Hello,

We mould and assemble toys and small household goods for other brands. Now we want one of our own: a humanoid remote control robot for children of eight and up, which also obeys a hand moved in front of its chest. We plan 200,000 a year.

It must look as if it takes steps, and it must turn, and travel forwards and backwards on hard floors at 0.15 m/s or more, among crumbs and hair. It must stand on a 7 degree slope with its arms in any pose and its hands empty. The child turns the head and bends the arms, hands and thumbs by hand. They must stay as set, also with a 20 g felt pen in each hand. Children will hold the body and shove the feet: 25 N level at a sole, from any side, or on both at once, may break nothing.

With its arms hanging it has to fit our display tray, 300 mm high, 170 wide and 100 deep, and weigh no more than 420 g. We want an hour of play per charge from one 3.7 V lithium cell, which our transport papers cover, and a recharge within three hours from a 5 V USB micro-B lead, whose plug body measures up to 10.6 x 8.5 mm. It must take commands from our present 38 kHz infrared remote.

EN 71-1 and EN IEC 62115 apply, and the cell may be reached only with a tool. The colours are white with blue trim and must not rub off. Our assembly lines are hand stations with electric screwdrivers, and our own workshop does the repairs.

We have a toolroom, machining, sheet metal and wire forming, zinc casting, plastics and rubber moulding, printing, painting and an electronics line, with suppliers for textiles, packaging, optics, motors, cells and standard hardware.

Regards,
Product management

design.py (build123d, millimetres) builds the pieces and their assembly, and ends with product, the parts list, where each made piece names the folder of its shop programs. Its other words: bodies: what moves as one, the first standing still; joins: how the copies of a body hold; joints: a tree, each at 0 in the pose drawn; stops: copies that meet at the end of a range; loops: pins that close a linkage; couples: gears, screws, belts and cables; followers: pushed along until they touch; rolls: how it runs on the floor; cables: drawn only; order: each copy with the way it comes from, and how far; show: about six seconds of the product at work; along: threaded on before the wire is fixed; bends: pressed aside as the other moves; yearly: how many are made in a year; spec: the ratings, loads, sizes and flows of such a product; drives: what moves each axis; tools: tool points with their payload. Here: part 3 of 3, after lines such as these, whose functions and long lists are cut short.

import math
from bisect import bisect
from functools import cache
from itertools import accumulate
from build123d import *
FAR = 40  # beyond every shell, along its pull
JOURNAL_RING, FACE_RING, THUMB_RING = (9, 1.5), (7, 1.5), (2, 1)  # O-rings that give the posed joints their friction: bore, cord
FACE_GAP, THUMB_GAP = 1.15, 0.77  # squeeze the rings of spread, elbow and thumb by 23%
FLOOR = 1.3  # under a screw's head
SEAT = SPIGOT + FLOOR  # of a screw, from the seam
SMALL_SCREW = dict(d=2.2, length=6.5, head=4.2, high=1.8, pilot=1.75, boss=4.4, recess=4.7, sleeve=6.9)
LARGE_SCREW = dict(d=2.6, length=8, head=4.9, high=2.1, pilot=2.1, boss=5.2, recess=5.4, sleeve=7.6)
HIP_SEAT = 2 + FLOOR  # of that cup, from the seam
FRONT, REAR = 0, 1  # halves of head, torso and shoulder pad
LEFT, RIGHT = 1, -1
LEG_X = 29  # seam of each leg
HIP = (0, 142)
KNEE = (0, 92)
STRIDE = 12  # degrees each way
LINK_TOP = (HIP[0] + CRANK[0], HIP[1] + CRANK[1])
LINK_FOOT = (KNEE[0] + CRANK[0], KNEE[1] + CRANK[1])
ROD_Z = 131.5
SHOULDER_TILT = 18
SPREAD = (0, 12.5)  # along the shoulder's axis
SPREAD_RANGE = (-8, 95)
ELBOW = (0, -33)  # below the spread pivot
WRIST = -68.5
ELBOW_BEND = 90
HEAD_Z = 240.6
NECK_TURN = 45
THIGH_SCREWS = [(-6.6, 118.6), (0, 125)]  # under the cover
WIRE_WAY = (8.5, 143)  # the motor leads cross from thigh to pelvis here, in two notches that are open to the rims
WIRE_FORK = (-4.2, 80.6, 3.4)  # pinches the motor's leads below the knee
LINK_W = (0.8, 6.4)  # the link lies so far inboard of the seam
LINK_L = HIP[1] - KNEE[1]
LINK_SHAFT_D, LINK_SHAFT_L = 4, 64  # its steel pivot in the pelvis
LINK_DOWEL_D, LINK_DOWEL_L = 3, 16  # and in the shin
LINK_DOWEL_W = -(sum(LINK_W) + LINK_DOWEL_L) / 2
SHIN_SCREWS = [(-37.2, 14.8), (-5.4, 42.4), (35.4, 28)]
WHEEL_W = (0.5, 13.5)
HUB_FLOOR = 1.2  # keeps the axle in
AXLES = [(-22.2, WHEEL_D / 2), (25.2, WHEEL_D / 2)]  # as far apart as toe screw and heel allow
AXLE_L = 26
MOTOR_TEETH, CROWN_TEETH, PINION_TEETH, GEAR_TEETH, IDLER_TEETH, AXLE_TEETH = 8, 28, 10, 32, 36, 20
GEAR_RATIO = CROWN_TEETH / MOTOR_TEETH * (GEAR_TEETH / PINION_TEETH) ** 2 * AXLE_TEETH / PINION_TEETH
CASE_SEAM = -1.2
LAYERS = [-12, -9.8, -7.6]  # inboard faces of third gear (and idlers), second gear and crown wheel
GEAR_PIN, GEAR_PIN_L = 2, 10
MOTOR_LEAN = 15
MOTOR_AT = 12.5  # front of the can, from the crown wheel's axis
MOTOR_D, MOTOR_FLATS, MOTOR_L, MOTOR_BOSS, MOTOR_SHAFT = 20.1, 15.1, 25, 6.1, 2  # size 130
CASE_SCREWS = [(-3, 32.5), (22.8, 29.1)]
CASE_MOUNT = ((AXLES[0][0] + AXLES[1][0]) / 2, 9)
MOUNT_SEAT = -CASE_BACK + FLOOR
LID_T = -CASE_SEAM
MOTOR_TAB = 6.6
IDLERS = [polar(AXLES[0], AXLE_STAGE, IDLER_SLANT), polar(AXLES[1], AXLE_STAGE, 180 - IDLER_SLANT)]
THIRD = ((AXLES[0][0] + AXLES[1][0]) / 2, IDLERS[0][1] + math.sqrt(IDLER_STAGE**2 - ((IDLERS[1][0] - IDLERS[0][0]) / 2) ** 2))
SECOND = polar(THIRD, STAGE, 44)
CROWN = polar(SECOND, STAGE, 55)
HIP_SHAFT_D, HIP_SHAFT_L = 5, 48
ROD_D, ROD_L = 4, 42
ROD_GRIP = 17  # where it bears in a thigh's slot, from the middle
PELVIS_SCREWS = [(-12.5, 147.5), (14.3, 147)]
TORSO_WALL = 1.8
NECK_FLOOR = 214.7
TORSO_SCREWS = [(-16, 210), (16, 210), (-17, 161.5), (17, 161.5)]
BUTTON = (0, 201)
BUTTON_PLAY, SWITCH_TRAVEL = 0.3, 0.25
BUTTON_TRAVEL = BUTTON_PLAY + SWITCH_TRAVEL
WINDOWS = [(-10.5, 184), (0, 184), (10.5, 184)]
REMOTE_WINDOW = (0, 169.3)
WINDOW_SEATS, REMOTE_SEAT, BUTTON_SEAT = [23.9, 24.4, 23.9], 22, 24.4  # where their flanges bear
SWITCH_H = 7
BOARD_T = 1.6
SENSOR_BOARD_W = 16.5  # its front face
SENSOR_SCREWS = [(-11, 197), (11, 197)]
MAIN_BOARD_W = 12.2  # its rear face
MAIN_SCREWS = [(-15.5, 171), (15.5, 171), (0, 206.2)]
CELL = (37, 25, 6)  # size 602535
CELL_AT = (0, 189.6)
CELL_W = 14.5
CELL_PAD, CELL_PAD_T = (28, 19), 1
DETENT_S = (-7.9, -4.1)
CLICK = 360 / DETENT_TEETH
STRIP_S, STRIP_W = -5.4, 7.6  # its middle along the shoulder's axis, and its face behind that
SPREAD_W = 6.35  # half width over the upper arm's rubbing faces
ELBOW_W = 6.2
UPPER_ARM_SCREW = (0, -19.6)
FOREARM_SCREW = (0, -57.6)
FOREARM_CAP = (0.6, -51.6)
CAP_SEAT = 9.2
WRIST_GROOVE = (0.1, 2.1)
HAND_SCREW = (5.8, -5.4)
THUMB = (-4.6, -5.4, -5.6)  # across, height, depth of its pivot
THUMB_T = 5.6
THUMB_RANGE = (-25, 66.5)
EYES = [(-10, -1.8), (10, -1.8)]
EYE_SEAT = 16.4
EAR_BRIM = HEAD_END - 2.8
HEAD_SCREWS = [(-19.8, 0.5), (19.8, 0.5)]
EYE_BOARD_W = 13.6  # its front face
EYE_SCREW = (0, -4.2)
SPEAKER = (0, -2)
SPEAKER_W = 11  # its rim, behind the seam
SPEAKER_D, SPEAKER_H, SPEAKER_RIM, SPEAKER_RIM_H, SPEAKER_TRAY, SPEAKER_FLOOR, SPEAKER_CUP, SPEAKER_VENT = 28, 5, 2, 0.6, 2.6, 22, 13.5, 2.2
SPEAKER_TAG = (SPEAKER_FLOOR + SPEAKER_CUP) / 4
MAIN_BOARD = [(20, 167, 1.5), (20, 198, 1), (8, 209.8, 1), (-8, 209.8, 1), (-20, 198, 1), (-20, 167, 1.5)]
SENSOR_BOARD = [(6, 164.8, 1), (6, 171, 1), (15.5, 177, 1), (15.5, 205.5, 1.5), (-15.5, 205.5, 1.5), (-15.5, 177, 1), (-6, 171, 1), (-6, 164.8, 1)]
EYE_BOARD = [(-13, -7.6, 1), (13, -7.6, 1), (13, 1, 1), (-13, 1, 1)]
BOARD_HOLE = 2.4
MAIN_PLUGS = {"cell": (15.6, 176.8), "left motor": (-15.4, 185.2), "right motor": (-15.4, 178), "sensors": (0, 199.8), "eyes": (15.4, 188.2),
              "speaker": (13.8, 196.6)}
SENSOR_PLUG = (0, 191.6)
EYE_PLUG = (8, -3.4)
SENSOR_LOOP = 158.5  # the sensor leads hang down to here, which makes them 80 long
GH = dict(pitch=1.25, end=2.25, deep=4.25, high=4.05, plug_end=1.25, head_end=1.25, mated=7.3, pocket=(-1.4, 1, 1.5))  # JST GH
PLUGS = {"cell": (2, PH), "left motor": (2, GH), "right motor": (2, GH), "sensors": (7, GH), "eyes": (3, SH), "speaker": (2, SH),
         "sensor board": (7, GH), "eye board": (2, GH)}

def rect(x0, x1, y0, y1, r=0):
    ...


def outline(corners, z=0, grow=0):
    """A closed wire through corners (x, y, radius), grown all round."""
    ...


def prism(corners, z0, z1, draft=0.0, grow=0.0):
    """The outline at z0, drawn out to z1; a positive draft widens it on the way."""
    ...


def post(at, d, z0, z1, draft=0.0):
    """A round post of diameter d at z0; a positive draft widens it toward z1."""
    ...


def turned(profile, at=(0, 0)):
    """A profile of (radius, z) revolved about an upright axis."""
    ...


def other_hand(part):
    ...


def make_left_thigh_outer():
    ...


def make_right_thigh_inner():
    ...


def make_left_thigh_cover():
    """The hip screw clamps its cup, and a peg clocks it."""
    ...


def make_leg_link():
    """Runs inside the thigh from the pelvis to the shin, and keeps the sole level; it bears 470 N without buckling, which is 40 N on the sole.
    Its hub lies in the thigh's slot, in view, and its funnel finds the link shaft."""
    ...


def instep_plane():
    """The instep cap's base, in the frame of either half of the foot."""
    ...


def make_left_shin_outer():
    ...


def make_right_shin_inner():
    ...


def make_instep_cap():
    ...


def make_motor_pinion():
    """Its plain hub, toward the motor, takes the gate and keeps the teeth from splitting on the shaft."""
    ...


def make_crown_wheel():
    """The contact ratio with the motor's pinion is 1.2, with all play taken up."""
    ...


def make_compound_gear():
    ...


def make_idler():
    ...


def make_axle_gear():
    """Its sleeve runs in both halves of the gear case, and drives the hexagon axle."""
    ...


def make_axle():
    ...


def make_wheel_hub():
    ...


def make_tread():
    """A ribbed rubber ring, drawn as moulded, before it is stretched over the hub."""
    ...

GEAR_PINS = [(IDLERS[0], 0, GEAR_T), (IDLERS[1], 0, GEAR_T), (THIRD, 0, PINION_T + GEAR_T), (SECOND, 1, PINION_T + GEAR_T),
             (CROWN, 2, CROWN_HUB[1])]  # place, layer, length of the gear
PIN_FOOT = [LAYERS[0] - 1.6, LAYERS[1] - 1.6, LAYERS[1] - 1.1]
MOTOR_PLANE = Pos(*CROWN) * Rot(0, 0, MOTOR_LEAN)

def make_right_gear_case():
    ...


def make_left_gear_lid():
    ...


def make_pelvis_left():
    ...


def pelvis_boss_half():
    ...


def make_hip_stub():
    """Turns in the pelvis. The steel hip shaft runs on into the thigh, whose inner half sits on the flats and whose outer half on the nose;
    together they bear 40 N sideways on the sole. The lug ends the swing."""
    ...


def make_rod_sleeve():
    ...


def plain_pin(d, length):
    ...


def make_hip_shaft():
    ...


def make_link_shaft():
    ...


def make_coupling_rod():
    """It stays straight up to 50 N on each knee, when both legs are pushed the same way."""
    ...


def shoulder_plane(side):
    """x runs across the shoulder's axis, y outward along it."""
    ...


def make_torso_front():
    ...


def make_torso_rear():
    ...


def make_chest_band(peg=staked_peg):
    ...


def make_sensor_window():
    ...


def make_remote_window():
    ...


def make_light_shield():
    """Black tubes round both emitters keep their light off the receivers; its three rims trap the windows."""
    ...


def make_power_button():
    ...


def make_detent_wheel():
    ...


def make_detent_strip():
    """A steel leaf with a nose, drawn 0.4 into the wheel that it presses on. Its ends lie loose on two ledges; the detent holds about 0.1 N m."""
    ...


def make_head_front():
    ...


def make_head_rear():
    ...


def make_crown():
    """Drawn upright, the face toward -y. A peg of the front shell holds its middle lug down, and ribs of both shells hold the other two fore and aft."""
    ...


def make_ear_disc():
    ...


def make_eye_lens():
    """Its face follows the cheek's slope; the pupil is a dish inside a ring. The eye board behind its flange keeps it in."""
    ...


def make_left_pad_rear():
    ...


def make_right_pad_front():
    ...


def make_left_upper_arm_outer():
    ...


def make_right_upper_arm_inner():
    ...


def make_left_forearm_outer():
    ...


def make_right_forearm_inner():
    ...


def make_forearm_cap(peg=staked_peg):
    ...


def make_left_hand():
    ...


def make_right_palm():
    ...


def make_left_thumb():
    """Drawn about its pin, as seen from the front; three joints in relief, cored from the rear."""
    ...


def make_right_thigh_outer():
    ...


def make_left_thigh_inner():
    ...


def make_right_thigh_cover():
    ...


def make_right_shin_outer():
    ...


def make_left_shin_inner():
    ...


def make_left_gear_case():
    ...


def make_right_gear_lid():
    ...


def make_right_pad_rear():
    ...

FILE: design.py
def make_left_pad_front():
    return other_hand(make_right_pad_front())


def make_right_upper_arm_outer():
    return other_hand(make_left_upper_arm_outer())


def make_left_upper_arm_inner():
    return other_hand(make_right_upper_arm_inner())


def make_right_forearm_outer():
    return other_hand(make_left_forearm_outer())


def make_left_forearm_inner():
    return other_hand(make_right_forearm_inner())


def make_right_hand():
    return other_hand(make_left_hand())


def make_left_palm():
    return other_hand(make_right_palm())


def make_right_thumb():
    return other_hand(make_left_thumb())


def make_pelvis_right():
    return other_hand(pelvis_boss_half())


# ---- Boards, bare, their parts on the +z side, save the small ones' sockets ----
def board(corners, holes):
    with BuildPart() as plate:
        with BuildSketch():
            add(Face(outline(corners)))
            with Locations(*holes):
                Circle(BOARD_HOLE / 2, mode=Mode.SUBTRACT)
        extrude(amount=BOARD_T)
    return plate.part


def make_main_board():
    return board(MAIN_BOARD, MAIN_SCREWS)


def make_sensor_board():
    return board(SENSOR_BOARD, SENSOR_SCREWS)


def make_eye_board():
    return board(EYE_BOARD, [EYE_SCREW])


def make_cell_pad():
    """Foam tape between the cell and the ribs of its bay."""
    with BuildPart() as pad:
        Box(*CELL_PAD, CELL_PAD_T, align=(Align.CENTER, Align.CENTER, Align.MIN))
    return pad.part


# ---- Bought parts ----
def tapping_screw(size):
    r, head, high = size["d"] / 2, size["head"] / 2, size["high"]
    with BuildPart() as screw:
        add(turned([(0, -size["length"]), (0.2 * r, -size["length"]), (r, 1.6 * r - size["length"]), (r, 0), (head, 0), (head, 0.55 * high),
                    (0.67 * head, high), (0, high)]))
        with Locations((0, 0, high)):
            Box(1.1 * head, 0.5, high, mode=Mode.SUBTRACT)
            Box(0.5, 1.1 * head, high, mode=Mode.SUBTRACT)
    return screw.part


def make_small_screw():
    return tapping_screw(SMALL_SCREW)


def make_large_screw():
    return tapping_screw(LARGE_SCREW)


def make_dowel():
    return plain_pin(GEAR_PIN, GEAR_PIN_L)


def make_link_dowel():
    return plain_pin(LINK_DOWEL_D, LINK_DOWEL_L)


def o_ring(hole, cord):
    with BuildPart() as ring:
        Torus((hole + cord) / 2, cord / 2)
    return ring.part


def make_motor():
    """Size 130: the can's front is z = 0, its flats face y."""
    with BuildPart() as motor:
        for top, long, less_by in ((0, MOTOR_L - 5, 0), (5 - MOTOR_L, 5, 1)):  # can and end cap
            with BuildSketch(Plane.XY.offset(top)):
                Circle((MOTOR_D - less_by) / 2)
                Rectangle(MOTOR_D + 1, MOTOR_FLATS - less_by, mode=Mode.INTERSECT)
            extrude(amount=-long)
        fillet(motor.faces().sort_by(Axis.Z)[-1].edges(), 0.9)
        add([post((0, 0), MOTOR_BOSS, 0, 1.6), post((0, 0), MOTOR_BOSS, -MOTOR_L, -MOTOR_L - 1.5)])
        add(post((0, 0), MOTOR_SHAFT + 0.04, -2.6, 2), mode=Mode.SUBTRACT)
        with Locations((-MOTOR_TAB, 0, -MOTOR_L - 1.5), (MOTOR_TAB, 0, -MOTOR_L - 1.5)):
            Box(0.4, 2, 3)
    return motor.part


def make_motor_shaft():
    with BuildPart() as shaft:
        add(post((0, 0), MOTOR_SHAFT, -2.5, 9))
        chamfer(shaft.edges().group_by(Axis.Z)[-1], 0.2)
    return shaft.part


def make_capacitor():
    """A ceramic disc whose leads reach the motor's terminals."""
    with BuildPart() as part:
        Cylinder(2.2, 1.4)
        fillet(part.edges().filter_by(GeomType.CIRCLE), 0.5)
        Cylinder(0.25, 2 * MOTOR_TAB - 0.4, rotation=(0, 90, 0))
    return part.part


def make_cell():
    with BuildPart() as cell:
        Box(*CELL, align=(Align.CENTER, Align.CENTER, Align.MIN))
        fillet(cell.edges().filter_by(Axis.X), 1.8)
    return cell.part


def make_speaker_basket():
    """The front of the gasket on its rim is z = 0, the magnet points to -z."""
    a, b, g = SPEAKER_D / 2 - SPEAKER_RIM - 0.8, SPEAKER_FLOOR / 2, -SPEAKER_RIM_H
    with BuildPart() as basket:
        with BuildSketch(Plane.XZ):  # 0.5 mm sheet, pressed to a tray with a flat rim
            with BuildLine():
                Polyline((0, -SPEAKER_TRAY), (b, -SPEAKER_TRAY), (a, g), (SPEAKER_D / 2, g), (SPEAKER_D / 2, g - 0.5), (a + 0.5, g - 0.5),
                         (b + 0.4, -SPEAKER_TRAY - 0.5), (0, -SPEAKER_TRAY - 0.5), close=True)
            make_face()
        revolve(axis=Axis.Z)
        with PolarLocations(SPEAKER_TAG, 6):
            Cylinder(SPEAKER_VENT / 2, 100, mode=Mode.SUBTRACT)
        with Locations((0, 0, -SPEAKER_H)):
            Cylinder(SPEAKER_CUP / 2, SPEAKER_H - SPEAKER_TRAY, align=(Align.CENTER, Align.CENTER, Align.MIN))  # the magnet in its cup
        fillet(basket.edges().group_by(Axis.Z)[0], 0.5)
    return basket.part


def make_speaker_cone():
    a, g, c = SPEAKER_D / 2 - SPEAKER_RIM, -SPEAKER_RIM_H, SPEAKER_CUP * 0.36
    roll, low = 0.07 * SPEAKER_D, -SPEAKER_TRAY + 0.6
    with BuildPart() as cone:
        with BuildSketch(Plane.XZ):  # rim, roll, cone and dome
            with BuildLine():
                for up in (0, 0.25):
                    Line((a - 0.02, g + up), (a - 0.8, g + up))
                    ThreePointArc((a - 0.8, g + up), (a - 0.8 - roll / 2, g + up + 0.1 * roll), (a - 0.8 - roll, g + up))
                    Line((a - 0.8 - roll, g + up), (c, low + up))
                    ThreePointArc((c, low + up), (c / 2, low + up + 0.19 * c), (0, low + up + 0.25 * c))
                Line((a - 0.02, g), (a - 0.02, g + 0.25))
                Line((0, low + 0.25 * c), (0, low + 0.25 * c + 0.25))
            make_face()
        revolve(axis=Axis.Z)
    return cone.part


def make_speaker_gasket():
    with BuildPart() as gasket:
        Cylinder(SPEAKER_D / 2, SPEAKER_RIM_H, align=(Align.CENTER, Align.CENTER, Align.MAX))
        Cylinder(SPEAKER_D / 2 - SPEAKER_RIM, SPEAKER_RIM_H, align=(Align.CENTER, Align.CENTER, Align.MAX), mode=Mode.SUBTRACT)
    return gasket.part


def make_speaker_terminals():
    wide = (SPEAKER_FLOOR - SPEAKER_CUP) / 2 - 0.6
    with BuildPart() as terminals:
        with Locations((0, -SPEAKER_TAG, -SPEAKER_TRAY - 0.5)):
            Box(SPEAKER_CUP * 0.38, wide, 0.6, align=(Align.CENTER, Align.CENTER, Align.MAX))
        with Locations(*[(side * SPEAKER_CUP * 0.1, -SPEAKER_TAG, -SPEAKER_TRAY - 1.1) for side in (-1, 1)]):
            Cylinder(min(wide, SPEAKER_CUP * 0.2) * 0.4, 0.2, align=(Align.CENTER, Align.CENTER, Align.MAX))  # solder
    return terminals.part


def socket(ways, series=GH):
    """An upright socket with a key slot; z = 0 is the board."""
    pins, deep = (ways - 1) * series["pitch"] / 2, series["deep"] / 2
    half, pocket, (rear, front, key) = pins + series["end"], pins + series["plug_end"] - 0.02, series["pocket"]
    with BuildPart() as housing:
        add(prism(rect(-half, half, -deep, deep), 0, series["high"]))
        add([prism(rect(-pocket, pocket, rear, front), 1, FAR), prism(rect(-0.6, 0.6, 0, key), 1, FAR)], mode=Mode.SUBTRACT)
    return housing.part


def plug(ways, series=GH):
    pins, deep, top = (ways - 1) * series["pitch"] / 2, series["deep"] / 2 - 0.05, series["high"] + 0.3
    half, head, (rear, front, key) = pins + series["plug_end"], pins + series["head_end"], series["pocket"]
    with BuildPart() as housing:
        add([prism(rect(-half, half, rear, front), 1, top), prism(rect(-0.6, 0.6, 0, key), 1, top),
             prism(rect(-head, head, -deep, deep), top, series["mated"])])
    return housing.part


def make_switch():
    with BuildPart() as body:
        Box(6, 6, 3.5, align=(Align.CENTER, Align.CENTER, Align.MIN))
        with Locations(*[(x, y, 0.15) for x in (-3.7, 3.7) for y in (-2.25, 2.25)]):
            Box(1.6, 0.7, 0.3)
        add(post((0, 0), 3.7, 2.7 - SWITCH_TRAVEL, 4), mode=Mode.SUBTRACT)
    return body.part


def make_switch_plunger():
    with BuildPart() as plunger:
        add(post((0, 0), 3.5, 2.7, SWITCH_H))
        chamfer(plunger.edges().group_by(Axis.Z)[-1], 0.15)
    return plunger.part


# ---- Places ----
SIDES = {LEFT: "left", RIGHT: "right"}
SIDEWAYS = Plane.YZ.location  # x along the robot's y, y up, z along the robot's x
FACING = [Plane.XZ.location, Rot(0, 0, 180) * Plane.XZ.location]  # front and rear half
HEAD_AT = [Pos(0, 0, HEAD_Z) * half for half in FACING]
LEG = {side: Pos(side * LEG_X, 0, 0) * SIDEWAYS for side in SIDES}
SHOULDER_AT = {side: FACING[FRONT] * shoulder_plane(side) for side in SIDES}  # y outward along the axis, z to the front
PAD_AT = {RIGHT: SHOULDER_AT[RIGHT], LEFT: SHOULDER_AT[LEFT] * Rot(0, 180, 0)}
ARM = {side: Pos((SHOULDER_AT[side] * Pos(*SPREAD)).position) * Rot(0, -side * SHOULDER_TILT, 0) * SIDEWAYS for side in SIDES}
HAND = {side: ARM[side] * Pos(0, WRIST) for side in SIDES}


def on(frame, side, at, depth, spin=0):
    """A round piece at a place of a limb, so far outboard of the seam, its z pointing outboard."""
    return frame * Pos(*at, side * depth) * Rot(0, 0, spin) * Rot(180 * (side == RIGHT), 0, 0)


def inboard(frame, side, at, depth):
    return on(frame, -side, at, depth)


def meshed(at, phase, teeth, mate, mate_teeth):
    """The angle of a gear at mate that puts its gaps on the teeth of the gear at at."""
    way = math.degrees(math.atan2(mate[1] - at[1], mate[0] - at[0]))
    return way + 180 - (0.5 - (way - phase) * teeth / 360) * 360 / mate_teeth


CROWN_PHASE = 90 + MOTOR_LEAN - 180 / CROWN_TEETH
SECOND_PHASE = meshed(CROWN, CROWN_PHASE, PINION_TEETH, SECOND, GEAR_TEETH)
THIRD_PHASE = meshed(SECOND, SECOND_PHASE, PINION_TEETH, THIRD, GEAR_TEETH)
IDLER_PHASES = [meshed(THIRD, THIRD_PHASE, PINION_TEETH, at, IDLER_TEETH) for at in IDLERS]
AXLE_PHASES = [meshed(at, phase, IDLER_TEETH, axle, AXLE_TEETH) for at, phase, axle in zip(IDLERS, IDLER_PHASES, AXLES)]
CASE = {side: LEG[side] * Pos(0, 0, side * CASE_SEAM) for side in SIDES}
MOTOR = {side: CASE[side] * MOTOR_PLANE * Pos(0, MOTOR_AT) * Rot(90, 0, 0) for side in SIDES}
THUMB_AT = {side: HAND[side] * Pos(THUMB[0], THUMB[1], side * THUMB[2]) * Rot(0, -90, 0) for side in SIDES}
SENSOR_BOARD_AT = FACING[FRONT] * Pos(0, 0, SENSOR_BOARD_W - BOARD_T)
MAIN_BOARD_AT = FACING[FRONT] * Pos(0, 0, -MAIN_BOARD_W)
EYE_BOARD_AT = HEAD_AT[FRONT] * Pos(0, 0, EYE_BOARD_W - BOARD_T)
SPEAKER_AT = HEAD_AT[REAR] * Pos(*SPEAKER, SPEAKER_W)
FLIP = Rot(180, 0, 0)
PLUG_AT = {**{name: MAIN_BOARD_AT * Pos(*at, BOARD_T) * Rot(0, 0, 180 * (name == "cell")) for name, at in MAIN_PLUGS.items()},  # pin 1 at each socket's own -x
           "sensor board": SENSOR_BOARD_AT * Pos(*SENSOR_PLUG) * FLIP,
           "eye board": EYE_BOARD_AT * Pos(*EYE_PLUG) * FLIP}
TWO_WAY, SEVEN_WAY = ["left motor", "right motor", "eye board"], ["sensors", "sensor board"]


def each_side(places):
    return [place for side in SIDES for place in places(side)]


def at_axles(depth):
    return each_side(lambda s: [on(LEG[s], s, at, depth, phase) for at, phase in zip(AXLES, AXLE_PHASES)])


def copies(places, part):
    return [place * part for place in places]


if __name__ == "__main__":
    small_screw, large_screw, dowel = make_small_screw(), make_large_screw(), make_dowel()
    assembly = Compound(children=[
        FACING[REAR] * make_torso_rear(),  # Torso rear-1
        FACING[FRONT] * make_torso_front(),  # Torso front-1
        FACING[FRONT] * make_chest_band(),  # Chest band-1
        *copies([FACING[FRONT] * Pos(*at, seat) for at, seat in zip(WINDOWS, WINDOW_SEATS)], make_sensor_window()),  # Sensor window
        FACING[FRONT] * Pos(*REMOTE_WINDOW, REMOTE_SEAT) * make_remote_window(),  # Remote window-1
        FACING[FRONT] * Pos(*BUTTON, BUTTON_SEAT) * make_power_button(),  # Power button-1
        FACING[FRONT] * make_light_shield(),  # Light shield-1
        SENSOR_BOARD_AT * make_sensor_board(),  # Sensor board-1
        SENSOR_BOARD_AT * Pos(*BUTTON, BOARD_T) * make_switch(),  # Switch-1
        SENSOR_BOARD_AT * Pos(*BUTTON, BOARD_T) * make_switch_plunger(),  # Switch plunger-1
        MAIN_BOARD_AT * make_main_board(),  # Main board-1
        *copies([PLUG_AT[name] for name in TWO_WAY], socket(2)),  # Small socket
        *copies([PLUG_AT[name] for name in TWO_WAY], plug(2)),  # Small plug
        *copies([PLUG_AT[name] for name in SEVEN_WAY], socket(7)),  # Wide socket
        *copies([PLUG_AT[name] for name in SEVEN_WAY], plug(7)),  # Wide plug
        PLUG_AT["cell"] * socket(*PLUGS["cell"]),  # Cell socket-1
        PLUG_AT["cell"] * plug(*PLUGS["cell"]),  # Cell plug-1
        PLUG_AT["eyes"] * socket(*PLUGS["eyes"]),  # Eye socket-1
        PLUG_AT["eyes"] * plug(*PLUGS["eyes"]),  # Eye plug-1
        PLUG_AT["speaker"] * socket(*PLUGS["speaker"]),  # Speaker socket-1
        PLUG_AT["speaker"] * plug(*PLUGS["speaker"]),  # Speaker plug-1
        FACING[REAR] * Pos(*CELL_AT, CELL_W) * make_cell(),  # Cell-1
        FACING[REAR] * Pos(*CELL_AT, CELL_W + CELL[2]) * make_cell_pad(),  # Cell pad-1
        *copies([SHOULDER_AT[s] * Rot(0, 180, 0) * Pos(0, STRIP_S, STRIP_W) for s in SIDES], make_detent_strip()),  # Detent strip
        *copies([FACING[REAR] * Pos(*at, SEAT) for at in TORSO_SCREWS], large_screw),  # Torso screw
        *copies([*(SENSOR_BOARD_AT * Pos(*at) * FLIP for at in SENSOR_SCREWS), *(MAIN_BOARD_AT * Pos(*at, BOARD_T) for at in MAIN_SCREWS), EYE_BOARD_AT * Pos(*EYE_SCREW) * FLIP], small_screw),  # Board screw
        HEAD_AT[FRONT] * make_head_front(),  # Head front-1
        HEAD_AT[REAR] * make_head_rear(),  # Head rear-1
        Pos(0, 0, NECK_FLOOR - TORSO_WALL / 2) * o_ring(*JOURNAL_RING),  # Neck ring-1
        Pos(0, 0, HEAD_Z) * make_crown(),  # Crown-1
        *copies([on(Pos(0, 0, HEAD_Z) * SIDEWAYS, s, (0, 0), EAR_BRIM) for s in SIDES], make_ear_disc()),  # Ear disc
        *copies([HEAD_AT[FRONT] * Pos(*at, EYE_SEAT) * Rot(0, 0, 180 * (at[0] < 0)) for at in EYES], make_eye_lens()),  # Eye lens
        EYE_BOARD_AT * make_eye_board(),  # Eye board-1
        SPEAKER_AT * make_speaker_basket(),  # Speaker basket-1
        SPEAKER_AT * make_speaker_cone(),  # Speaker cone-1
        SPEAKER_AT * make_speaker_gasket(),  # Speaker gasket-1
        SPEAKER_AT * make_speaker_terminals(),  # Speaker terminals-1
        *copies([HEAD_AT[REAR] * Pos(*at, SEAT) for at in HEAD_SCREWS], small_screw),  # Head screw
        SIDEWAYS * make_pelvis_left(),  # Pelvis left-1
        SIDEWAYS * make_pelvis_right(),  # Pelvis right-1
        *copies([SIDEWAYS * Pos(*at, SEAT) for at in PELVIS_SCREWS], small_screw),  # Pelvis screw
        SIDEWAYS * Pos(*HIP, -HIP_SHAFT_L / 2) * make_hip_shaft(),  # Hip shaft-1
        *copies([on(SIDEWAYS, s, HIP, 0) for s in SIDES], make_hip_stub()),  # Hip stub
        SIDEWAYS * Pos(0, ROD_Z) * make_rod_sleeve(),  # Rod sleeve-1
        SIDEWAYS * Pos(0, ROD_Z, -ROD_L / 2) * make_coupling_rod(),  # Coupling rod-1
        SIDEWAYS * Pos(*LINK_TOP, -LINK_SHAFT_L / 2) * make_link_shaft(),  # Link shaft-1
        *copies([on(LEG[s], s, HIP, HIP_SEAT + FLOOR) for s in SIDES], large_screw),  # Hip screw
        LEG[LEFT] * make_left_thigh_outer(),  # Left thigh outer-1
        LEG[LEFT] * make_left_thigh_inner(),  # Left thigh inner-1
        LEG[LEFT] * make_left_thigh_cover(),  # Left thigh cover-1
        LEG[RIGHT] * make_right_thigh_outer(),  # Right thigh outer-1
        LEG[RIGHT] * make_right_thigh_inner(),  # Right thigh inner-1
        LEG[RIGHT] * make_right_thigh_cover(),  # Right thigh cover-1
        *copies(each_side(lambda s: [on(LEG[s], s, at, SEAT) for at in THIGH_SCREWS]), small_screw),  # Thigh screw
        *copies([on(LEG[s], -s, LINK_FOOT, LINK_W[0], 180 * (s == LEFT)) for s in SIDES], make_leg_link()),  # Leg link
        *copies([on(LEG[s], s, LINK_FOOT, LINK_DOWEL_W) for s in SIDES], make_link_dowel()),  # Link dowel
        LEG[LEFT] * make_left_shin_outer(),  # Left shin outer-1
        LEG[LEFT] * make_left_shin_inner(),  # Left shin inner-1
        LEG[RIGHT] * make_right_shin_outer(),  # Right shin outer-1
        LEG[RIGHT] * make_right_shin_inner(),  # Right shin inner-1
        *copies([LEG[s] * instep_plane() for s in SIDES], make_instep_cap()),  # Instep cap
        *copies(each_side(lambda s: [*(inboard(LEG[s], s, at, SEAT) for at in (*SHIN_SCREWS, KNEE)), inboard(LEG[s], s, CASE_MOUNT, MOUNT_SEAT)]), small_screw),  # Shin screw
        CASE[LEFT] * make_left_gear_case(),  # Left gear case-1
        CASE[LEFT] * make_left_gear_lid(),  # Left gear lid-1
        CASE[RIGHT] * make_right_gear_case(),  # Right gear case-1
        CASE[RIGHT] * make_right_gear_lid(),  # Right gear lid-1
        *copies(each_side(lambda s: [on(CASE[s], s, at, LID_T) for at in CASE_SCREWS]), small_screw),  # Case screw
        *copies(MOTOR.values(), make_motor()),  # Motor
        *copies(MOTOR.values(), make_motor_shaft()),  # Motor shaft
        *copies([place * Pos(0, 0, -MOTOR_L - 2.4) for place in MOTOR.values()], make_capacitor()),  # Motor capacitor
        *copies([place * Pos(0, 0, 3) for place in MOTOR.values()], make_motor_pinion()),  # Motor pinion
        *copies(each_side(lambda s: [on(LEG[s], s, at, PIN_FOOT[layer]) for at, layer, _ in GEAR_PINS]), dowel),  # Gear pin
        *copies([on(LEG[s], s, CROWN, LAYERS[2], CROWN_PHASE) for s in SIDES], make_crown_wheel()),  # Crown wheel
        *copies(each_side(lambda s: [on(LEG[s], s, SECOND, LAYERS[1], SECOND_PHASE), on(LEG[s], s, THIRD, LAYERS[0], THIRD_PHASE)]), make_compound_gear()),  # Compound gear
        *copies(each_side(lambda s: [on(LEG[s], s, at, LAYERS[0], phase) for at, phase in zip(IDLERS, IDLER_PHASES)]), make_idler()),  # Idler
        *copies(at_axles(LAYERS[0]), make_axle_gear()),  # Axle gear
        *copies(at_axles(WHEEL_W[1] - HUB_FLOOR - AXLE_L), make_axle()),  # Axle
        *copies(at_axles(WHEEL_W[0]), make_wheel_hub()),  # Wheel hub
        *copies(each_side(lambda s: [on(LEG[s], s, at, WHEEL_W[0]) for at in AXLES]), make_tread()),  # Tread
        PAD_AT[LEFT] * make_left_pad_front(),  # Left pad front-1
        PAD_AT[LEFT] * make_left_pad_rear(),  # Left pad rear-1
        PAD_AT[RIGHT] * make_right_pad_front(),  # Right pad front-1
        PAD_AT[RIGHT] * make_right_pad_rear(),  # Right pad rear-1
        *copies([on(PAD_AT[s], s, SPREAD, SEAT) for s in SIDES], small_screw),  # Pad screw
        *copies([SHOULDER_AT[s] * Pos(0, DETENT_S[1]) * Rot(90, 0, 0) * Rot(0, 0, 90) for s in SIDES], make_detent_wheel()),  # Detent wheel
        ARM[LEFT] * make_left_upper_arm_outer(),  # Left upper arm outer-1
        ARM[LEFT] * make_left_upper_arm_inner(),  # Left upper arm inner-1
        ARM[RIGHT] * make_right_upper_arm_outer(),  # Right upper arm outer-1
        ARM[RIGHT] * make_right_upper_arm_inner(),  # Right upper arm inner-1
        ARM[LEFT] * make_left_forearm_outer(),  # Left forearm outer-1
        ARM[LEFT] * make_left_forearm_inner(),  # Left forearm inner-1
        ARM[RIGHT] * make_right_forearm_outer(),  # Right forearm outer-1
        ARM[RIGHT] * make_right_forearm_inner(),  # Right forearm inner-1
        *copies([on(ARM[s], s, FOREARM_CAP, CAP_SEAT, 90) for s in SIDES], make_forearm_cap()),  # Forearm cap
        *copies(each_side(lambda s: [*(inboard(ARM[s], s, at, SEAT) for at in (UPPER_ARM_SCREW, ELBOW, FOREARM_SCREW)), inboard(HAND[s], s, HAND_SCREW, SEAT)]), small_screw),  # Arm screw
        HAND[LEFT] * make_left_hand(),  # Left hand-1
        HAND[LEFT] * make_left_palm(),  # Left palm-1
        HAND[RIGHT] * make_right_hand(),  # Right hand-1
        HAND[RIGHT] * make_right_palm(),  # Right palm-1
        THUMB_AT[LEFT] * make_left_thumb(),  # Left thumb-1
        THUMB_AT[RIGHT] * Rot(0, 180, 0) * make_right_thumb(),  # Right thumb-1
        *copies([THUMB_AT[s] * Pos(0, 0, -GEAR_PIN_L / 2) for s in SIDES], dowel),  # Thumb pin
        *copies([on(PAD_AT[s], s, SPREAD, SPREAD_W + FACE_GAP / 2) for s in SIDES], o_ring(*FACE_RING)),  # Spread ring
        *copies([inboard(ARM[s], s, ELBOW, ELBOW_W + FACE_GAP / 2) for s in SIDES], o_ring(*FACE_RING)),  # Elbow ring

        *copies([HAND[s] * Pos(0, sum(WRIST_GROOVE) / 2) * Rot(90, 0, 0) for s in SIDES], o_ring(*JOURNAL_RING)),  # Wrist ring
        *copies(each_side(lambda s: [THUMB_AT[s] * Pos(0, 0, k * (THUMB_T + THUMB_GAP) / 2) for k in (-1, 1)]), o_ring(*THUMB_RING)),  # Thumb ring
    ])


WHITE, BLUE, DARK = "white plastic", "#0f55b8 plastic", "#0b0d14 plastic"


def made(names, material, finish, **more):
    return {name: {"folder": name.lower().replace(" ", "_"), "material": material, "finish": finish, **more} for name in names}


def handed(*names):
    return [f"{side} {name}" for name in names for side in ("Left", "Right")]


MOTOR_NAME = "small brushed DC motor 130, 3.7 V, 13000 rpm, knurled shaft"
SPEAKER_NAME = "small loudspeaker 28 x 5, 8 ohm, 0.5 W"
SWITCH_NAME = "tactile switch 6 x 6 x 7, surface mount, 1.6 N"
PIECES = {
    **made(["Torso front", "Torso rear", "Head front", "Head rear", "Pelvis left", "Pelvis right", "Power button"], "ABS", WHITE),
    **made(handed("thigh outer", "thigh inner", "shin outer", "shin inner", "upper arm outer", "upper arm inner", "forearm outer", "forearm inner",
                  "hand", "palm", "thumb"), "ABS", WHITE),
    **made(["Crown", "Ear disc", "Instep cap", *handed("thigh cover", "pad front", "pad rear")], "ABS", BLUE),
    **made(["Chest band", "Forearm cap"], "ABS", BLUE, set=True),
    **made(handed("gear case", "gear lid"), "ABS", "grey plastic"),
    **made(["Sensor window", "Remote window"], "acrylic", DARK),  # dyed to pass infrared only
    **made(["Eye lens"], "acrylic", "#262b3a plastic"),  # smoked
    **made(["Rod sleeve", "Detent wheel", "Motor pinion", "Compound gear", "Axle gear", "Wheel hub"], "acetal (POM)", "#eeeadc plastic"),
    **made(["Detent strip"], "spring steel", "blackened steel", flexible=True),
    **made(["Light shield"], "ABS", "black plastic"),
    **made(["Hip stub", "Leg link"], "acetal (POM)", "black plastic"),
    **made(["Crown wheel", "Idler"], "PA6", "#e6dcb8 plastic"),
    **made(["Tread"], "rubber NR", "black rubber"),
    **made(["Axle"], "mild steel S235", "zinc steel"),
    **made(["Hip shaft", "Coupling rod", "Link shaft"], "steel C45", "zinc steel"),
    **made(["Main board", "Sensor board", "Eye board"], "FR4", "green"),
    **made(["Cell pad"], "foam", "black"),
    **{name: {"bought": "TAPPING 2.6x8"} for name in ("Torso screw", "Hip screw")},
    **{f"{name} screw": {"bought": "TAPPING 2.2x6.5"} for name in ("Board", "Head", "Pelvis", "Thigh", "Shin", "Case", "Pad", "Arm")},
    **{name: {"bought": "ISO2338 2x10"} for name in ("Gear pin", "Thumb pin")},
    "Link dowel": {"bought": f"ISO2338 {LINK_DOWEL_D}x{LINK_DOWEL_L}"},
    **{f"{name} ring": {"bought": "ORING {}x{}".format(*size)}
       for name, size in (("Neck", JOURNAL_RING), ("Wrist", JOURNAL_RING), ("Spread", FACE_RING), ("Elbow", FACE_RING), ("Thumb", THUMB_RING))},
    "Motor": {"bought": MOTOR_NAME, "material": "steel", "finish": "zinc steel", "grams": 16.6},
    "Motor shaft": {"bought": MOTOR_NAME, "material": "steel", "finish": "steel", "grams": 0.27},
    "Motor capacitor": {"bought": "ceramic disc capacitor 100 nF 50 V", "material": "ceramic", "finish": "#d9822b plastic", "grams": 0.1},
    # Made to order: the common cell of this size gives only 0.5 A. Its thermistor is part of its protection board, so it has two leads.
    "Cell": {"bought": "high-rate lithium pouch cell 602535, 3.7 V, 0.5 Ah, with 2 A protection board, thermistor, leads and plug",
             "material": "cell in aluminium foil", "finish": "aluminium", "grams": 10.5},
    "Speaker basket": {"bought": SPEAKER_NAME, "material": "zinc steel", "finish": "zinc steel", "grams": 5.2},
    "Speaker cone": {"bought": SPEAKER_NAME, "material": "paper or polyester film", "finish": "black", "grams": 0.16, "flexible": True},
    "Speaker gasket": {"bought": SPEAKER_NAME, "material": "grey board", "finish": "grey", "grams": 0.08},
    "Speaker terminals": {"bought": SPEAKER_NAME, "material": "epoxy board with solder pads", "finish": "green", "grams": 0.03},
    **{f"{size} {part}": {"bought": f"{kind} {part}", "material": "pa6", "finish": "white plastic", "grams": grams}
       for size, kind, grams in (("Small", "JST GH 2-way 1 A", 0.1), ("Wide", "JST GH 7-way 1 A", 0.2), ("Cell", "JST PH 2-way 2 A", 0.2),
                                 ("Eye", "JST SH 3-way 1 A", 0.06), ("Speaker", "JST SH 2-way 1 A", 0.05))
       for part in ("socket", "plug")},
    "Switch": {"bought": SWITCH_NAME, "material": "pa6", "finish": "black plastic", "grams": 0.25},
    "Switch plunger": {"bought": SWITCH_NAME, "material": "pom", "finish": "grey plastic", "grams": 0.06},
}
X, Y, Z = [1, 0, 0], [0, 1, 0], [0, 0, 1]
MOTOR_TORQUES = (0.0007, 0.00095)  # N m, at best efficiency and at the 0.6 A to which the driver chops it
MOTOR_RPM = 10500  # at the lower torque: 146 rpm at the wheels, 0.18 m/s
GEAR_EFFICIENCY = 0.62


def point(frame, *at):
    return [round(v, 3) for v in (frame * Pos(*at)).position]


def way(frame, *to):
    return [round(v, 5) for v in (frame * Pos(*to)).position - frame.position]


def back(direction):
    return [-v for v in direction]


def nth(name, side, count=1):
    """The copies of a piece on one side; the left side has the lower numbers."""
    return [f"{name}-{k + 1 + count * (side == RIGHT)}" for k in range(count)]


def own(side, *names):
    return [f"{SIDES[side].title()} {name}-1" for name in names]


def put(parts, direction=None, travel=30):
    return {"put": [parts] if isinstance(parts, str) else parts, **({"from": direction, "travel": travel} if direction else {})}


def stretch(ring):
    """An O-ring is opened over a flange, and closes in its groove."""
    return {"put": [ring], "in_place": "opened"}


def group(name, *steps):
    return {"group": name, "steps": list(steps)}


def hinge(name, base, at, axis, limits=None, **more):
    return {"name": name, "type": "hinge", "on": base, "moves": name, "at": at, "axis": axis, **({"range": list(limits)} if limits else {}), **more}


SPEAKER_PARTS = [f"Speaker {part}-1" for part in ("basket", "cone", "gasket", "terminals")]
HEAD_PARTS = ["Head front-1", "Head rear-1", "Crown-1", "Ear disc-1", "Ear disc-2", "Eye lens-1", "Eye lens-2", "Eye board-1", *SPEAKER_PARTS,
              "Head screw-1", "Head screw-2", "Board screw-6", "Small socket-3", "Small plug-3", "Neck ring-1"]
MAIN_SOCKETS = ["Cell socket-1", "Wide socket-1", "Small socket-1", "Small socket-2", "Eye socket-1", "Speaker socket-1"]
bodies = {"torso": ["Torso rear-1"], "neck": HEAD_PARTS, "button": ["Power button-1"], "switch": ["Switch plunger-1"],
          "coupling rod": ["Rod sleeve-1", "Coupling rod-1"]}
joints = [hinge("neck", "torso", [0, 0, NECK_FLOOR], Z, (-NECK_TURN, NECK_TURN), holds_by=["Neck ring-1", "Torso front-1"]),
          {"name": "button", "type": "slide", "on": "torso", "moves": "button", "at": point(FACING[FRONT], *BUTTON, BUTTON_SEAT), "axis": Y,
           "range": [0, BUTTON_TRAVEL], "holds_by": "hand"},  # the switch's dome returns it
          {"name": "switch", "type": "slide", "on": "torso", "moves": "switch", "at": point(SENSOR_BOARD_AT, *BUTTON, BOARD_T + SWITCH_H), "axis": Y,
           "range": [0, SWITCH_TRAVEL]},
          hinge("coupling rod", "torso", [0, 0, ROD_Z], Z)]
stops = [*({"joint": "neck", "at": a, "between": ["Head rear-1", "Torso rear-1"]} for a in (-NECK_TURN, NECK_TURN)),
         {"joint": "button", "at": 0, "between": ["Power button-1", "Torso front-1"]},
         {"joint": "switch", "at": SWITCH_TRAVEL, "between": ["Switch plunger-1", "Switch-1"]}]
followers = [{"joint": "switch", "between": ["Switch plunger-1", "Power button-1"], "toward": -1}]
joins = [["Chest band-1", "Torso front-1", "stake"], *([f"Sensor window-{k}", "Torso front-1", "press"] for k in (1, 2, 3)),
         ["Remote window-1", "Torso front-1", "press"],
         *([f"Eye lens-{k}", "Head front-1", "press"] for k in (1, 2)), ["Speaker gasket-1", "Head rear-1", "glue"],
         ["Cell pad-1", "Torso rear-1", "glue"], ["Cell-1", "Cell pad-1", "glue"],
         ["Coupling rod-1", "Rod sleeve-1", "press"], ["Link shaft-1", "Pelvis right-1", "press"],  # both knurled
         ["Switch-1", "Sensor board-1", "solder"],
         *([name, "Main board-1", "solder"] for name in MAIN_SOCKETS),
         ["Wide socket-2", "Sensor board-1", "solder"], ["Small socket-3", "Eye board-1", "solder"],
         *([f"{size} plug-{k + 1}", f"{size} socket-{k + 1}", "press"]
           for size, count in (("Small", 3), ("Wide", 2), ("Cell", 1), ("Eye", 1), ("Speaker", 1)) for k in range(count))]
loops, couples, drives, tools, bends, wheels, order = [], [], [], [], [], [], []

for side, s in SIDES.items():
    leg, arm, out = LEG[side], ARM[side], [side, 0, 0]
    thigh_outer, thigh_inner, cover, shin_outer, shin_inner, case, lid = own(side, "thigh outer", "thigh inner", "thigh cover", "shin outer",
            "shin inner", "gear case", "gear lid")
    (stub,), (link,), (motor,), (shaft,), (capacitor,), (pinion,), (crown,), (instep,) = (nth(name, side)
            for name in ("Hip stub", "Leg link", "Motor", "Motor shaft", "Motor capacitor", "Motor pinion", "Crown wheel", "Instep cap"))
    gears, idlers, axle_gears, axles, hubs, treads = (nth(name, side, 2) for name in ("Compound gear", "Idler", "Axle gear", "Axle", "Wheel hub",
            "Tread"))
    pelvis, knee = f"Pelvis {s}-1", f"{s} knee"

    # The leg: thigh and link are a parallelogram, and the coupling rod swings the other thigh the other way.
    # Knee, link and rod go as far as the hips let them. A push on the foot always turns the knee back toward straight, so the link bears it.
    bodies |= {f"{s} hip": [thigh_outer, thigh_inner, cover, stub, *nth("Hip screw", side), *nth("Thigh screw", side, 2)], f"{s} link": [link],
               knee: [shin_outer, shin_inner, instep, case, lid, motor, capacitor, *nth("Shin screw", side, 5), *nth("Case screw", side, 2),
                      *nth("Gear pin", side, 5), *nth("Link dowel", side)]}
    joints += [hinge(f"{s} hip", "torso", point(leg, *HIP), X, (-STRIDE, STRIDE), holds_by="load"), hinge(knee, f"{s} hip", point(leg, *KNEE), X),
               hinge(f"{s} link", "torso", point(leg, *LINK_TOP, -side * LINK_W[0]), X)]
    stops += [{"joint": f"{s} hip", "at": a, "between": [stub, pelvis]} for a in (-STRIDE, STRIDE)]
    loops += [{"between": [f"{s} link", knee], "at": point(leg, *LINK_FOOT, -side * sum(LINK_W) / 2), "axis": X},
              {"between": [f"{s} hip", "coupling rod"], "type": "slot", "at": [side * ROD_GRIP, 0, ROD_Z], "axis": X,
               "along": [side * (HIP[1] - ROD_Z) / ROD_GRIP, 0, 1]}]  # the rod draws back in the slot as it sinks

    # The wheel drive: pinion, crown wheel, two compound gears, and an idler to each axle.
    train = {"crown wheel": (CROWN, [crown]), "second gear": (SECOND, gears[:1]), "third gear": (THIRD, gears[1:]),
             "front idler": (IDLERS[0], idlers[:1]), "rear idler": (IDLERS[1], idlers[1:]),
             **{f"{end} wheel": (AXLES[k], [axle_gears[k], axles[k], hubs[k], treads[k]]) for k, end in enumerate(("front", "rear"))}}
    bodies |= {f"{s} rotor": [shaft, pinion], **{f"{s} {name}": parts for name, (_, parts) in train.items()}}
    joints += [hinge(f"{s} rotor", knee, point(MOTOR[side], 0, 0), way(MOTOR[side], 0, 0, 1)),
               *(hinge(f"{s} {name}", knee, point(leg, *at, side * LAYERS[1]), X) for name, (at, _) in train.items())]
    couples += [{"follows": f"{s} {follower}", "drive": f"{s} {driver}", "ratio": ratio, "between": pair} for follower, driver, ratio, pair in (
        ("rear idler", "rear wheel", -AXLE_TEETH / IDLER_TEETH, [idlers[1], axle_gears[1]]), ("third gear", "rear idler", -IDLER_TEETH / PINION_TEETH,
                [gears[1], idlers[1]]),
        ("front idler", "third gear", -PINION_TEETH / IDLER_TEETH, [idlers[0], gears[1]]), ("front wheel", "front idler", -IDLER_TEETH / AXLE_TEETH,
                [axle_gears[0], idlers[0]]),
        ("second gear", "third gear", -GEAR_TEETH / PINION_TEETH, gears), ("crown wheel", "second gear", -GEAR_TEETH / PINION_TEETH,
                [crown, gears[0]]),
        ("rotor", "crown wheel", -side * CROWN_TEETH / MOTOR_TEETH, [pinion, crown]))]
    rated, peak = (round(torque * GEAR_RATIO * GEAR_EFFICIENCY, 3) for torque in MOTOR_TORQUES)
    drives.append({"joint": f"{s} rear wheel", "by": [motor, shaft], "rated": rated, "peak": peak, "speed": round(6 * MOTOR_RPM / GEAR_RATIO),
                   "brake": False})
    wheels += [[f"{s} front wheel", treads[0]], [f"{s} rear wheel", treads[1]]]
    joins += [[pinion, shaft, "press"], [capacitor, motor, "solder"], [*nth("Link dowel", side), shin_outer, "press"],
              *([a, b, "press"] for k in (0, 1) for a, b in ((axles[k], axle_gears[k]), (axles[k], hubs[k]), (treads[k], hubs[k])))]

    along = way(MOTOR[side], 0, 0, 1)
    order += [group(f"{s} motor", put([motor, shaft]), put(pinion, along, 12), put(capacitor, back(along), 10)),
              *(group(f"{s} wheel {k + 1}", put(hubs[k]), put(treads[k], out), put(axles[k], back(out))) for k in (0, 1)),
              group(f"{s} drive", put(case), put(nth("Gear pin", side, 5), out), put(axle_gears, out), put(idlers, out), put(gears[1], out),
                    put(gears[0], out), put(crown, out), put(f"@{s} motor", out), put(lid, out),
                    put(nth("Case screw", side, 2), out), put(f"@{s} wheel 1", out, 45), put(f"@{s} wheel 2", out, 45)),
              # Shin and thigh lie open together while the motor leads are laid along their outer halves.
              group(f"{s} leg", put(shin_outer), put(nth("Link dowel", side), back(out)), put(f"@{s} drive", back(out), 50), put(instep, back(out)),
                    put(thigh_outer, back(out)), put(link, back(out)), put(thigh_inner, back(out)), put(shin_inner, back(out), 45),
                    put(nth("Shin screw", side, 5), back(out)), put(nth("Thigh screw", side, 2), out))]

    # The arm is posed by hand: a detent holds its swing, and squeezed O-rings the other pivots.
    pad_front, pad_rear, upper_outer, upper_inner, fore_outer, fore_inner, hand, palm, thumb = own(side, "pad front", "pad rear", "upper arm outer",
            "upper arm inner", "forearm outer", "forearm inner", "hand", "palm", "thumb")
    (detent,), (strip,), (cap,), (pin,), (pad_screw,), screws = *(nth(name, side) for name in ("Detent wheel", "Detent strip", "Forearm cap",
            "Thumb pin", "Pad screw")), nth("Arm screw", side, 4)
    (spread_ring,), (elbow_ring,), (wrist_ring,) = (nth(f"{name} ring", side) for name in ("Spread", "Elbow", "Wrist"))
    thumb_rings, across = nth("Thumb ring", side, 2), way(arm, 0, 0, side)
    bodies |= {f"{s} shoulder": [pad_front, pad_rear, pad_screw, detent, spread_ring], f"{s} spread": [upper_outer, upper_inner, screws[0]],
               f"{s} elbow": [fore_outer, fore_inner, cap, *screws[1:3], elbow_ring],
               f"{s} wrist": [hand, palm, pin, screws[3], wrist_ring, *thumb_rings], f"{s} thumb": [thumb]}
    joints += [hinge(f"{s} shoulder", "torso", point(SHOULDER_AT[side], 0, 0), way(arm, 0, 0, -1), holds_by=[strip, detent],
                     after={f"{s} spread": 25}),
               hinge(f"{s} spread", f"{s} shoulder", point(arm, 0, 0), [0, -side, 0], SPREAD_RANGE, holds_by=[spread_ring, upper_outer]),
               hinge(f"{s} elbow", f"{s} spread", point(arm, *ELBOW), way(arm, 0, 0, -1), (0, ELBOW_BEND), holds_by=[elbow_ring, upper_inner]),
               hinge(f"{s} wrist", f"{s} elbow", point(HAND[side], 0, 0), way(arm, 0, side, 0), holds_by=[wrist_ring, fore_outer]),
               hinge(f"{s} thumb", f"{s} wrist", point(THUMB_AT[side], 0, 0), [0, side, 0], THUMB_RANGE, holds_by=[thumb_rings[0], thumb])]
    stops += [{"joint": f"{s} {name}", "at": a, "between": pair} for name, a, pair in (
        ("spread", SPREAD_RANGE[0], [upper_inner, pad_front]), ("spread", SPREAD_RANGE[1], [upper_outer, pad_front]),
                ("elbow", 0, [fore_outer, upper_outer]), ("elbow", ELBOW_BEND, [fore_outer, upper_outer]),
        ("thumb", THUMB_RANGE[0], [thumb, hand]), ("thumb", THUMB_RANGE[1], [thumb, palm]))]
    joins.append([cap, fore_outer, "stake"])
    bends.append([strip, detent])
    tools.append({"on": hand, "at": point(HAND[side], 0, -22, -side * 3), "payload_kg": 0.02})
    order += [group(f"{s} thumb", put(thumb), put(pin, Y, 12), put(thumb_rings[0], way(THUMB_AT[side], 0, 0, -1), 5),
                    put(thumb_rings[1], way(THUMB_AT[side], 0, 0, 1), 5)),
              group(f"{s} hand", put(hand), put(f"@{s} thumb", back(across)), put(palm, back(across)), put(screws[3], back(across)),
                    stretch(wrist_ring)),
              group(f"{s} upper arm", put(upper_outer), put(upper_inner, back(across)), put(screws[0], back(across))),
              group(f"{s} arm", put(fore_outer), put(cap, across), put(f"@{s} upper arm", back(across)), put(f"@{s} hand", back(across)),
                    put(elbow_ring, back(across)), put(fore_inner, back(across)), put(screws[1:3], back(across)), put(pad_front, back(Y)),
                    put(spread_ring, Y), put(pad_rear, Y), put(pad_screw, Y), put(detent, way(SHOULDER_AT[side], 0, -1, 0), 10))]

order += [
    group("rod", put("Rod sleeve-1"), put("Coupling rod-1", X, 30)),
    group("legs", put("Pelvis right-1"), put("Link shaft-1", X, 45), put("Hip stub-2", X), put("Hip shaft-1", X, 45), put("@rod", X, 45),
          put("Hip stub-1", X), put("Pelvis left-1", X, 45), put(["Pelvis screw-1", "Pelvis screw-2"], X),
          # Link shaft, stub and rod enter a leg in turn; its leads are then dropped into the pelvis's slot.
          put("@left leg", X), put("Left thigh cover-1", X), put("Hip screw-1", X),
          put("@right leg", back(X)), put("Right thigh cover-1", back(X)), put("Hip screw-2", back(X))),
    group("eye board", put("Eye board-1"), put("Small socket-3", Y, 10)),
    group("face", put("Head front-1"), put(["Eye lens-1", "Eye lens-2"], Y), put("@eye board", Y), put("Board screw-6", Y),
          put("Small plug-3", Y, 15)),
    group("head", put("Head rear-1"), put(SPEAKER_PARTS, back(Y)), put("Crown-1", Z), put(["Ear disc-1", "Ear disc-2"], back(Y)),
          put("@face", back(Y)), put(["Head screw-1", "Head screw-2"], Y), stretch("Neck ring-1")),
    group("sensor board", put("Sensor board-1"), put(["Switch-1", "Switch plunger-1"], back(Y), 10), put("Wide socket-2", Y, 10)),
    group("chest", put("Torso front-1"), put("Chest band-1", back(Y)),
          put(["Sensor window-1", "Sensor window-2", "Sensor window-3", "Remote window-1", "Power button-1"], Y), put("Light shield-1", Y),
          put("@sensor board", Y), put(["Board screw-1", "Board screw-2"], Y), put("Wide plug-2", Y, 15)),
    group("main board", put("Main board-1"), put(MAIN_SOCKETS, back(Y), 10)),
    put("Torso rear-1"), put("Cell pad-1", back(Y)), put("Cell-1", back(Y)), put("@main board", back(Y)),
          put([f"Board screw-{k}" for k in (3, 4, 5)], back(Y)), put(["Detent strip-1", "Detent strip-2"], back(Y)),
    put("@legs", back(Y), 60), put("@head", back(Y)), put("@left arm", back(Y)), put("@right arm", back(Y)),
    put(["Wide plug-1", "Small plug-1", "Small plug-2", "Eye plug-1", "Speaker plug-1"], back(Y), 15), put("Cell plug-1", back(Y), 15),
    put("@chest", back(Y), 45), put([f"Torso screw-{k}" for k in (1, 2, 3, 4)], Y, 35)]


def lead(d, colour, *through):
    """A stranded wire through (body, point, direction)."""
    return {"d": d, "finish": colour + " plastic", "through": [list(step) for step in through]}


def pole(name, pin, body="torso", leaving=False):
    """Where a wire enters a plug; pins count from 1."""
    ways, series = PLUGS[name]
    return body, point(PLUG_AT[name], (pin - (ways + 1) / 2) * series["pitch"], 0, series["mated"]), way(PLUG_AT[name], 0, 0, 1 if leaving else -1)


def sensor_lead(pin, colour):
    """Pin to like pin, in a loop that lets the chest stand 60 off while it is plugged in."""
    start, end = pole("sensors", pin, leaving=True), pole("sensor board", pin)
    (x, y0, z0), (_, y1, z1) = start[1], end[1]
    r = (y0 - y1) / 4
    return lead(0.8, colour, start, ("torso", [x, y0 - r, z0 - r], back(Z)), ("torso", [x, y0 - r, SENSOR_LOOP + r], back(Z)),
                ("torso", [x, y0 - 2 * r, SENSOR_LOOP], back(Y)), ("torso", [x, y1 + r, SENSOR_LOOP + r], Z), ("torso", [x, y1 + r, z1 - r], Z), end)


# Rails: USB 5 V, 0.25 A, feeds the charger only.
# The cell, 3.7 V and 2 A at most behind its protection board and a fuse, gives 1.6 A at most: motors 2 x 0.6 A, amplifier 0.33 A, the rest 0.06 A.
# Behind a power switch, a regulator makes 3 V, 0.1 A, for controller, sound memory and sensors.
# Left and right motor: one bridge each of the driver, which chops at 0.6 A and brakes by shorting the winding, then a 0.5 A resettable fuse,
# and a red and a black lead through hip and knee; no holding brake or encoder. Starts and stops are ramped over 0.3 s, lest it tip.
# Two infrared emitters, gesture receiver and remote receiver: the controller's pins, by the seven wires to the sensor board.
# The chest button, on the same wires, closes the power switch, and the controller holds it. A second press, idling or a low cell
# opens it: sensors and controller are dead, both bridges and the amplifier shut down, and the cell gives about 10 uA.
# Speaker: a bridge amplifier, 0.4 W. Eyes: a transistor. Two wires each through the neck, to plugs that fit no other socket.
cables = [sensor_lead(pin, colour) for pin, colour in enumerate(("red", "black", "yellow", "green", "blue", "white", "orange"), 1)]
for pin, k, colour in ((1, -1, "red"), (2, 1, "black")):
    e = k * GH["pitch"] / 2
    cables += [
        lead(1.2, colour, ("torso", [CELL[0] / 2, CELL_W + CELL[2] / 2, CELL_AT[1] + k], X), ("torso", [22.6, 12, CELL_AT[1] - 2.5 + k], [0, -0.9, -0.4]),
             ("torso", [23.2, 1, 183 + k], [-0.3, -0.8, -0.5]), ("torso", [19, -3 - k, 178.5 + k], [-0.9, 0, -0.4]),
             pole("cell", 3 - pin)),  # plus on pin 2
        lead(0.8, colour, pole("eyes", pin, leaving=True), ("torso", [11 + e, -4, 194], [-0.5, 0, 0.85]), ("torso", [e, -1.4, 211], Z),
             ("neck", [e, -1.4, 221], Z), ("neck", [4 + e, 1.5, 232], [0.5, 0, 0.85]), pole("eye board", pin, "neck")),
        lead(0.8, colour, pole("speaker", pin, leaving=True), ("torso", [9 + e, -0.5, 201.5], [-0.7, 0, 0.7]), ("torso", [e, 1.4, 211], Z),
             ("neck", [e, 1.4, 221], Z), ("neck", point(SPEAKER_AT, -k * SPEAKER_CUP * 0.1, -SPEAKER_TAG, -SPEAKER_TRAY - 1.3), Y))]
    for side, s in SIDES.items():
        leg, tab = LEG[side], point(MOTOR[side], k * MOTOR_TAB, side, -MOTOR_L - 2)
        at = lambda a, z, out: point(leg, a, z, side * out)
        (y, z), lane, (plug_x, plug_z) = WIRE_WAY, WIRE_FORK[2] + e, MAIN_PLUGS[f"{s} motor"]
        across = [("torso", [0, 4.5 + e, 160], [-0.8, -0.1, 0.6])] * (side == LEFT)  # behind the sensor leads
        cables.append(lead(1.1, colour, (f"{s} knee", tab, [side, 0, 0]), *[(f"{s} knee", at(2, 77.2, 4), back(Y))] * (k > 0),
                           (f"{s} knee", at(*WIRE_FORK[:2], lane), Z), (f"{s} knee", at(-4.8, 86, lane), [0, -0.1, 1]),
                           (f"{s} hip", at(-5.4, 93, lane), [0, 0.1, 1]), (f"{s} hip", at(0.5, 112, lane), [0, 0.4, 0.9]),
                           (f"{s} hip", at(6.5, 125, lane + 1.6), [0, 0.3, 0.95]), (f"{s} hip", at(y, z - 5 + e, lane + 1.6), Z),
                           (f"{s} hip", at(y, z + e, -1), [-side, 0, 0]), (f"{s} hip", at(y, z + e, -7), [-side, 0, 0]),
                           ("torso", at(y, z + 1 + e, -16), [-side, 0, 0.2]), ("torso", [side * (5.5 - e), 6, 153], [-0.2 * side, -0.2, 1]), *across,
                           ("torso", [plug_x + 2 + e, -2 - side, plug_z - 7], [-0.2, 0, 1]), pole(f"{s} motor", pin)))

arms = lambda **moves: {f"{s} {name}": value for s in SIDES.values() for name, value in moves.items()}
GAIT = 11  # degrees of hip swing in a step
step = round(LINK_L * math.sin(math.radians(GAIT)), 1)  # how far the body goes meanwhile, over the foot that stands
product = {
    "name": "Gesture-control toy robot",
    "yearly": 200000,
    "pieces": PIECES, "bodies": bodies, "joins": joins, "joints": joints, "stops": stops, "loops": loops, "couples": couples, "bends": bends,
    "followers": followers, "drives": drives, "tools": tools, "cables": cables, "order": order,
    "rolls": {"along": back(Y), "wheels": wheels},
    "show": [{"move": {"neck": 35, "left shoulder": 4 * CLICK, "right shoulder": CLICK, **arms(spread=45, elbow=70, wrist=60, thumb=45)}, "seconds": 1.1},
             {"move": {"button": BUTTON_TRAVEL}, "seconds": 0.2}, {"move": {"button": 0}, "light": True, "seconds": 0.3},
             {"move": {"roll": step, "left hip": -GAIT}, "seconds": 0.5}, {"move": {"roll": 3 * step, "left hip": GAIT}, "seconds": 0.7},
             {"move": {"roll": 5 * step, "left hip": -GAIT}, "seconds": 0.7}, {"move": {"roll": 6 * step, "left hip": 0}, "seconds": 0.5},
             {"move": {"roll": 0}, "seconds": 1.1},
             {"move": {"button": BUTTON_TRAVEL}, "seconds": 0.2}, {"move": {"button": 0}, "light": False, "seconds": 0.2},
             {"move": {"neck": 0, **arms(shoulder=0, spread=0, elbow=0, wrist=0, thumb=0)}, "seconds": 0.9}],
    "spec": {"size": [152, 86, 265], "grams": 375, "volts": 3.7, "run_hours": 1},
}
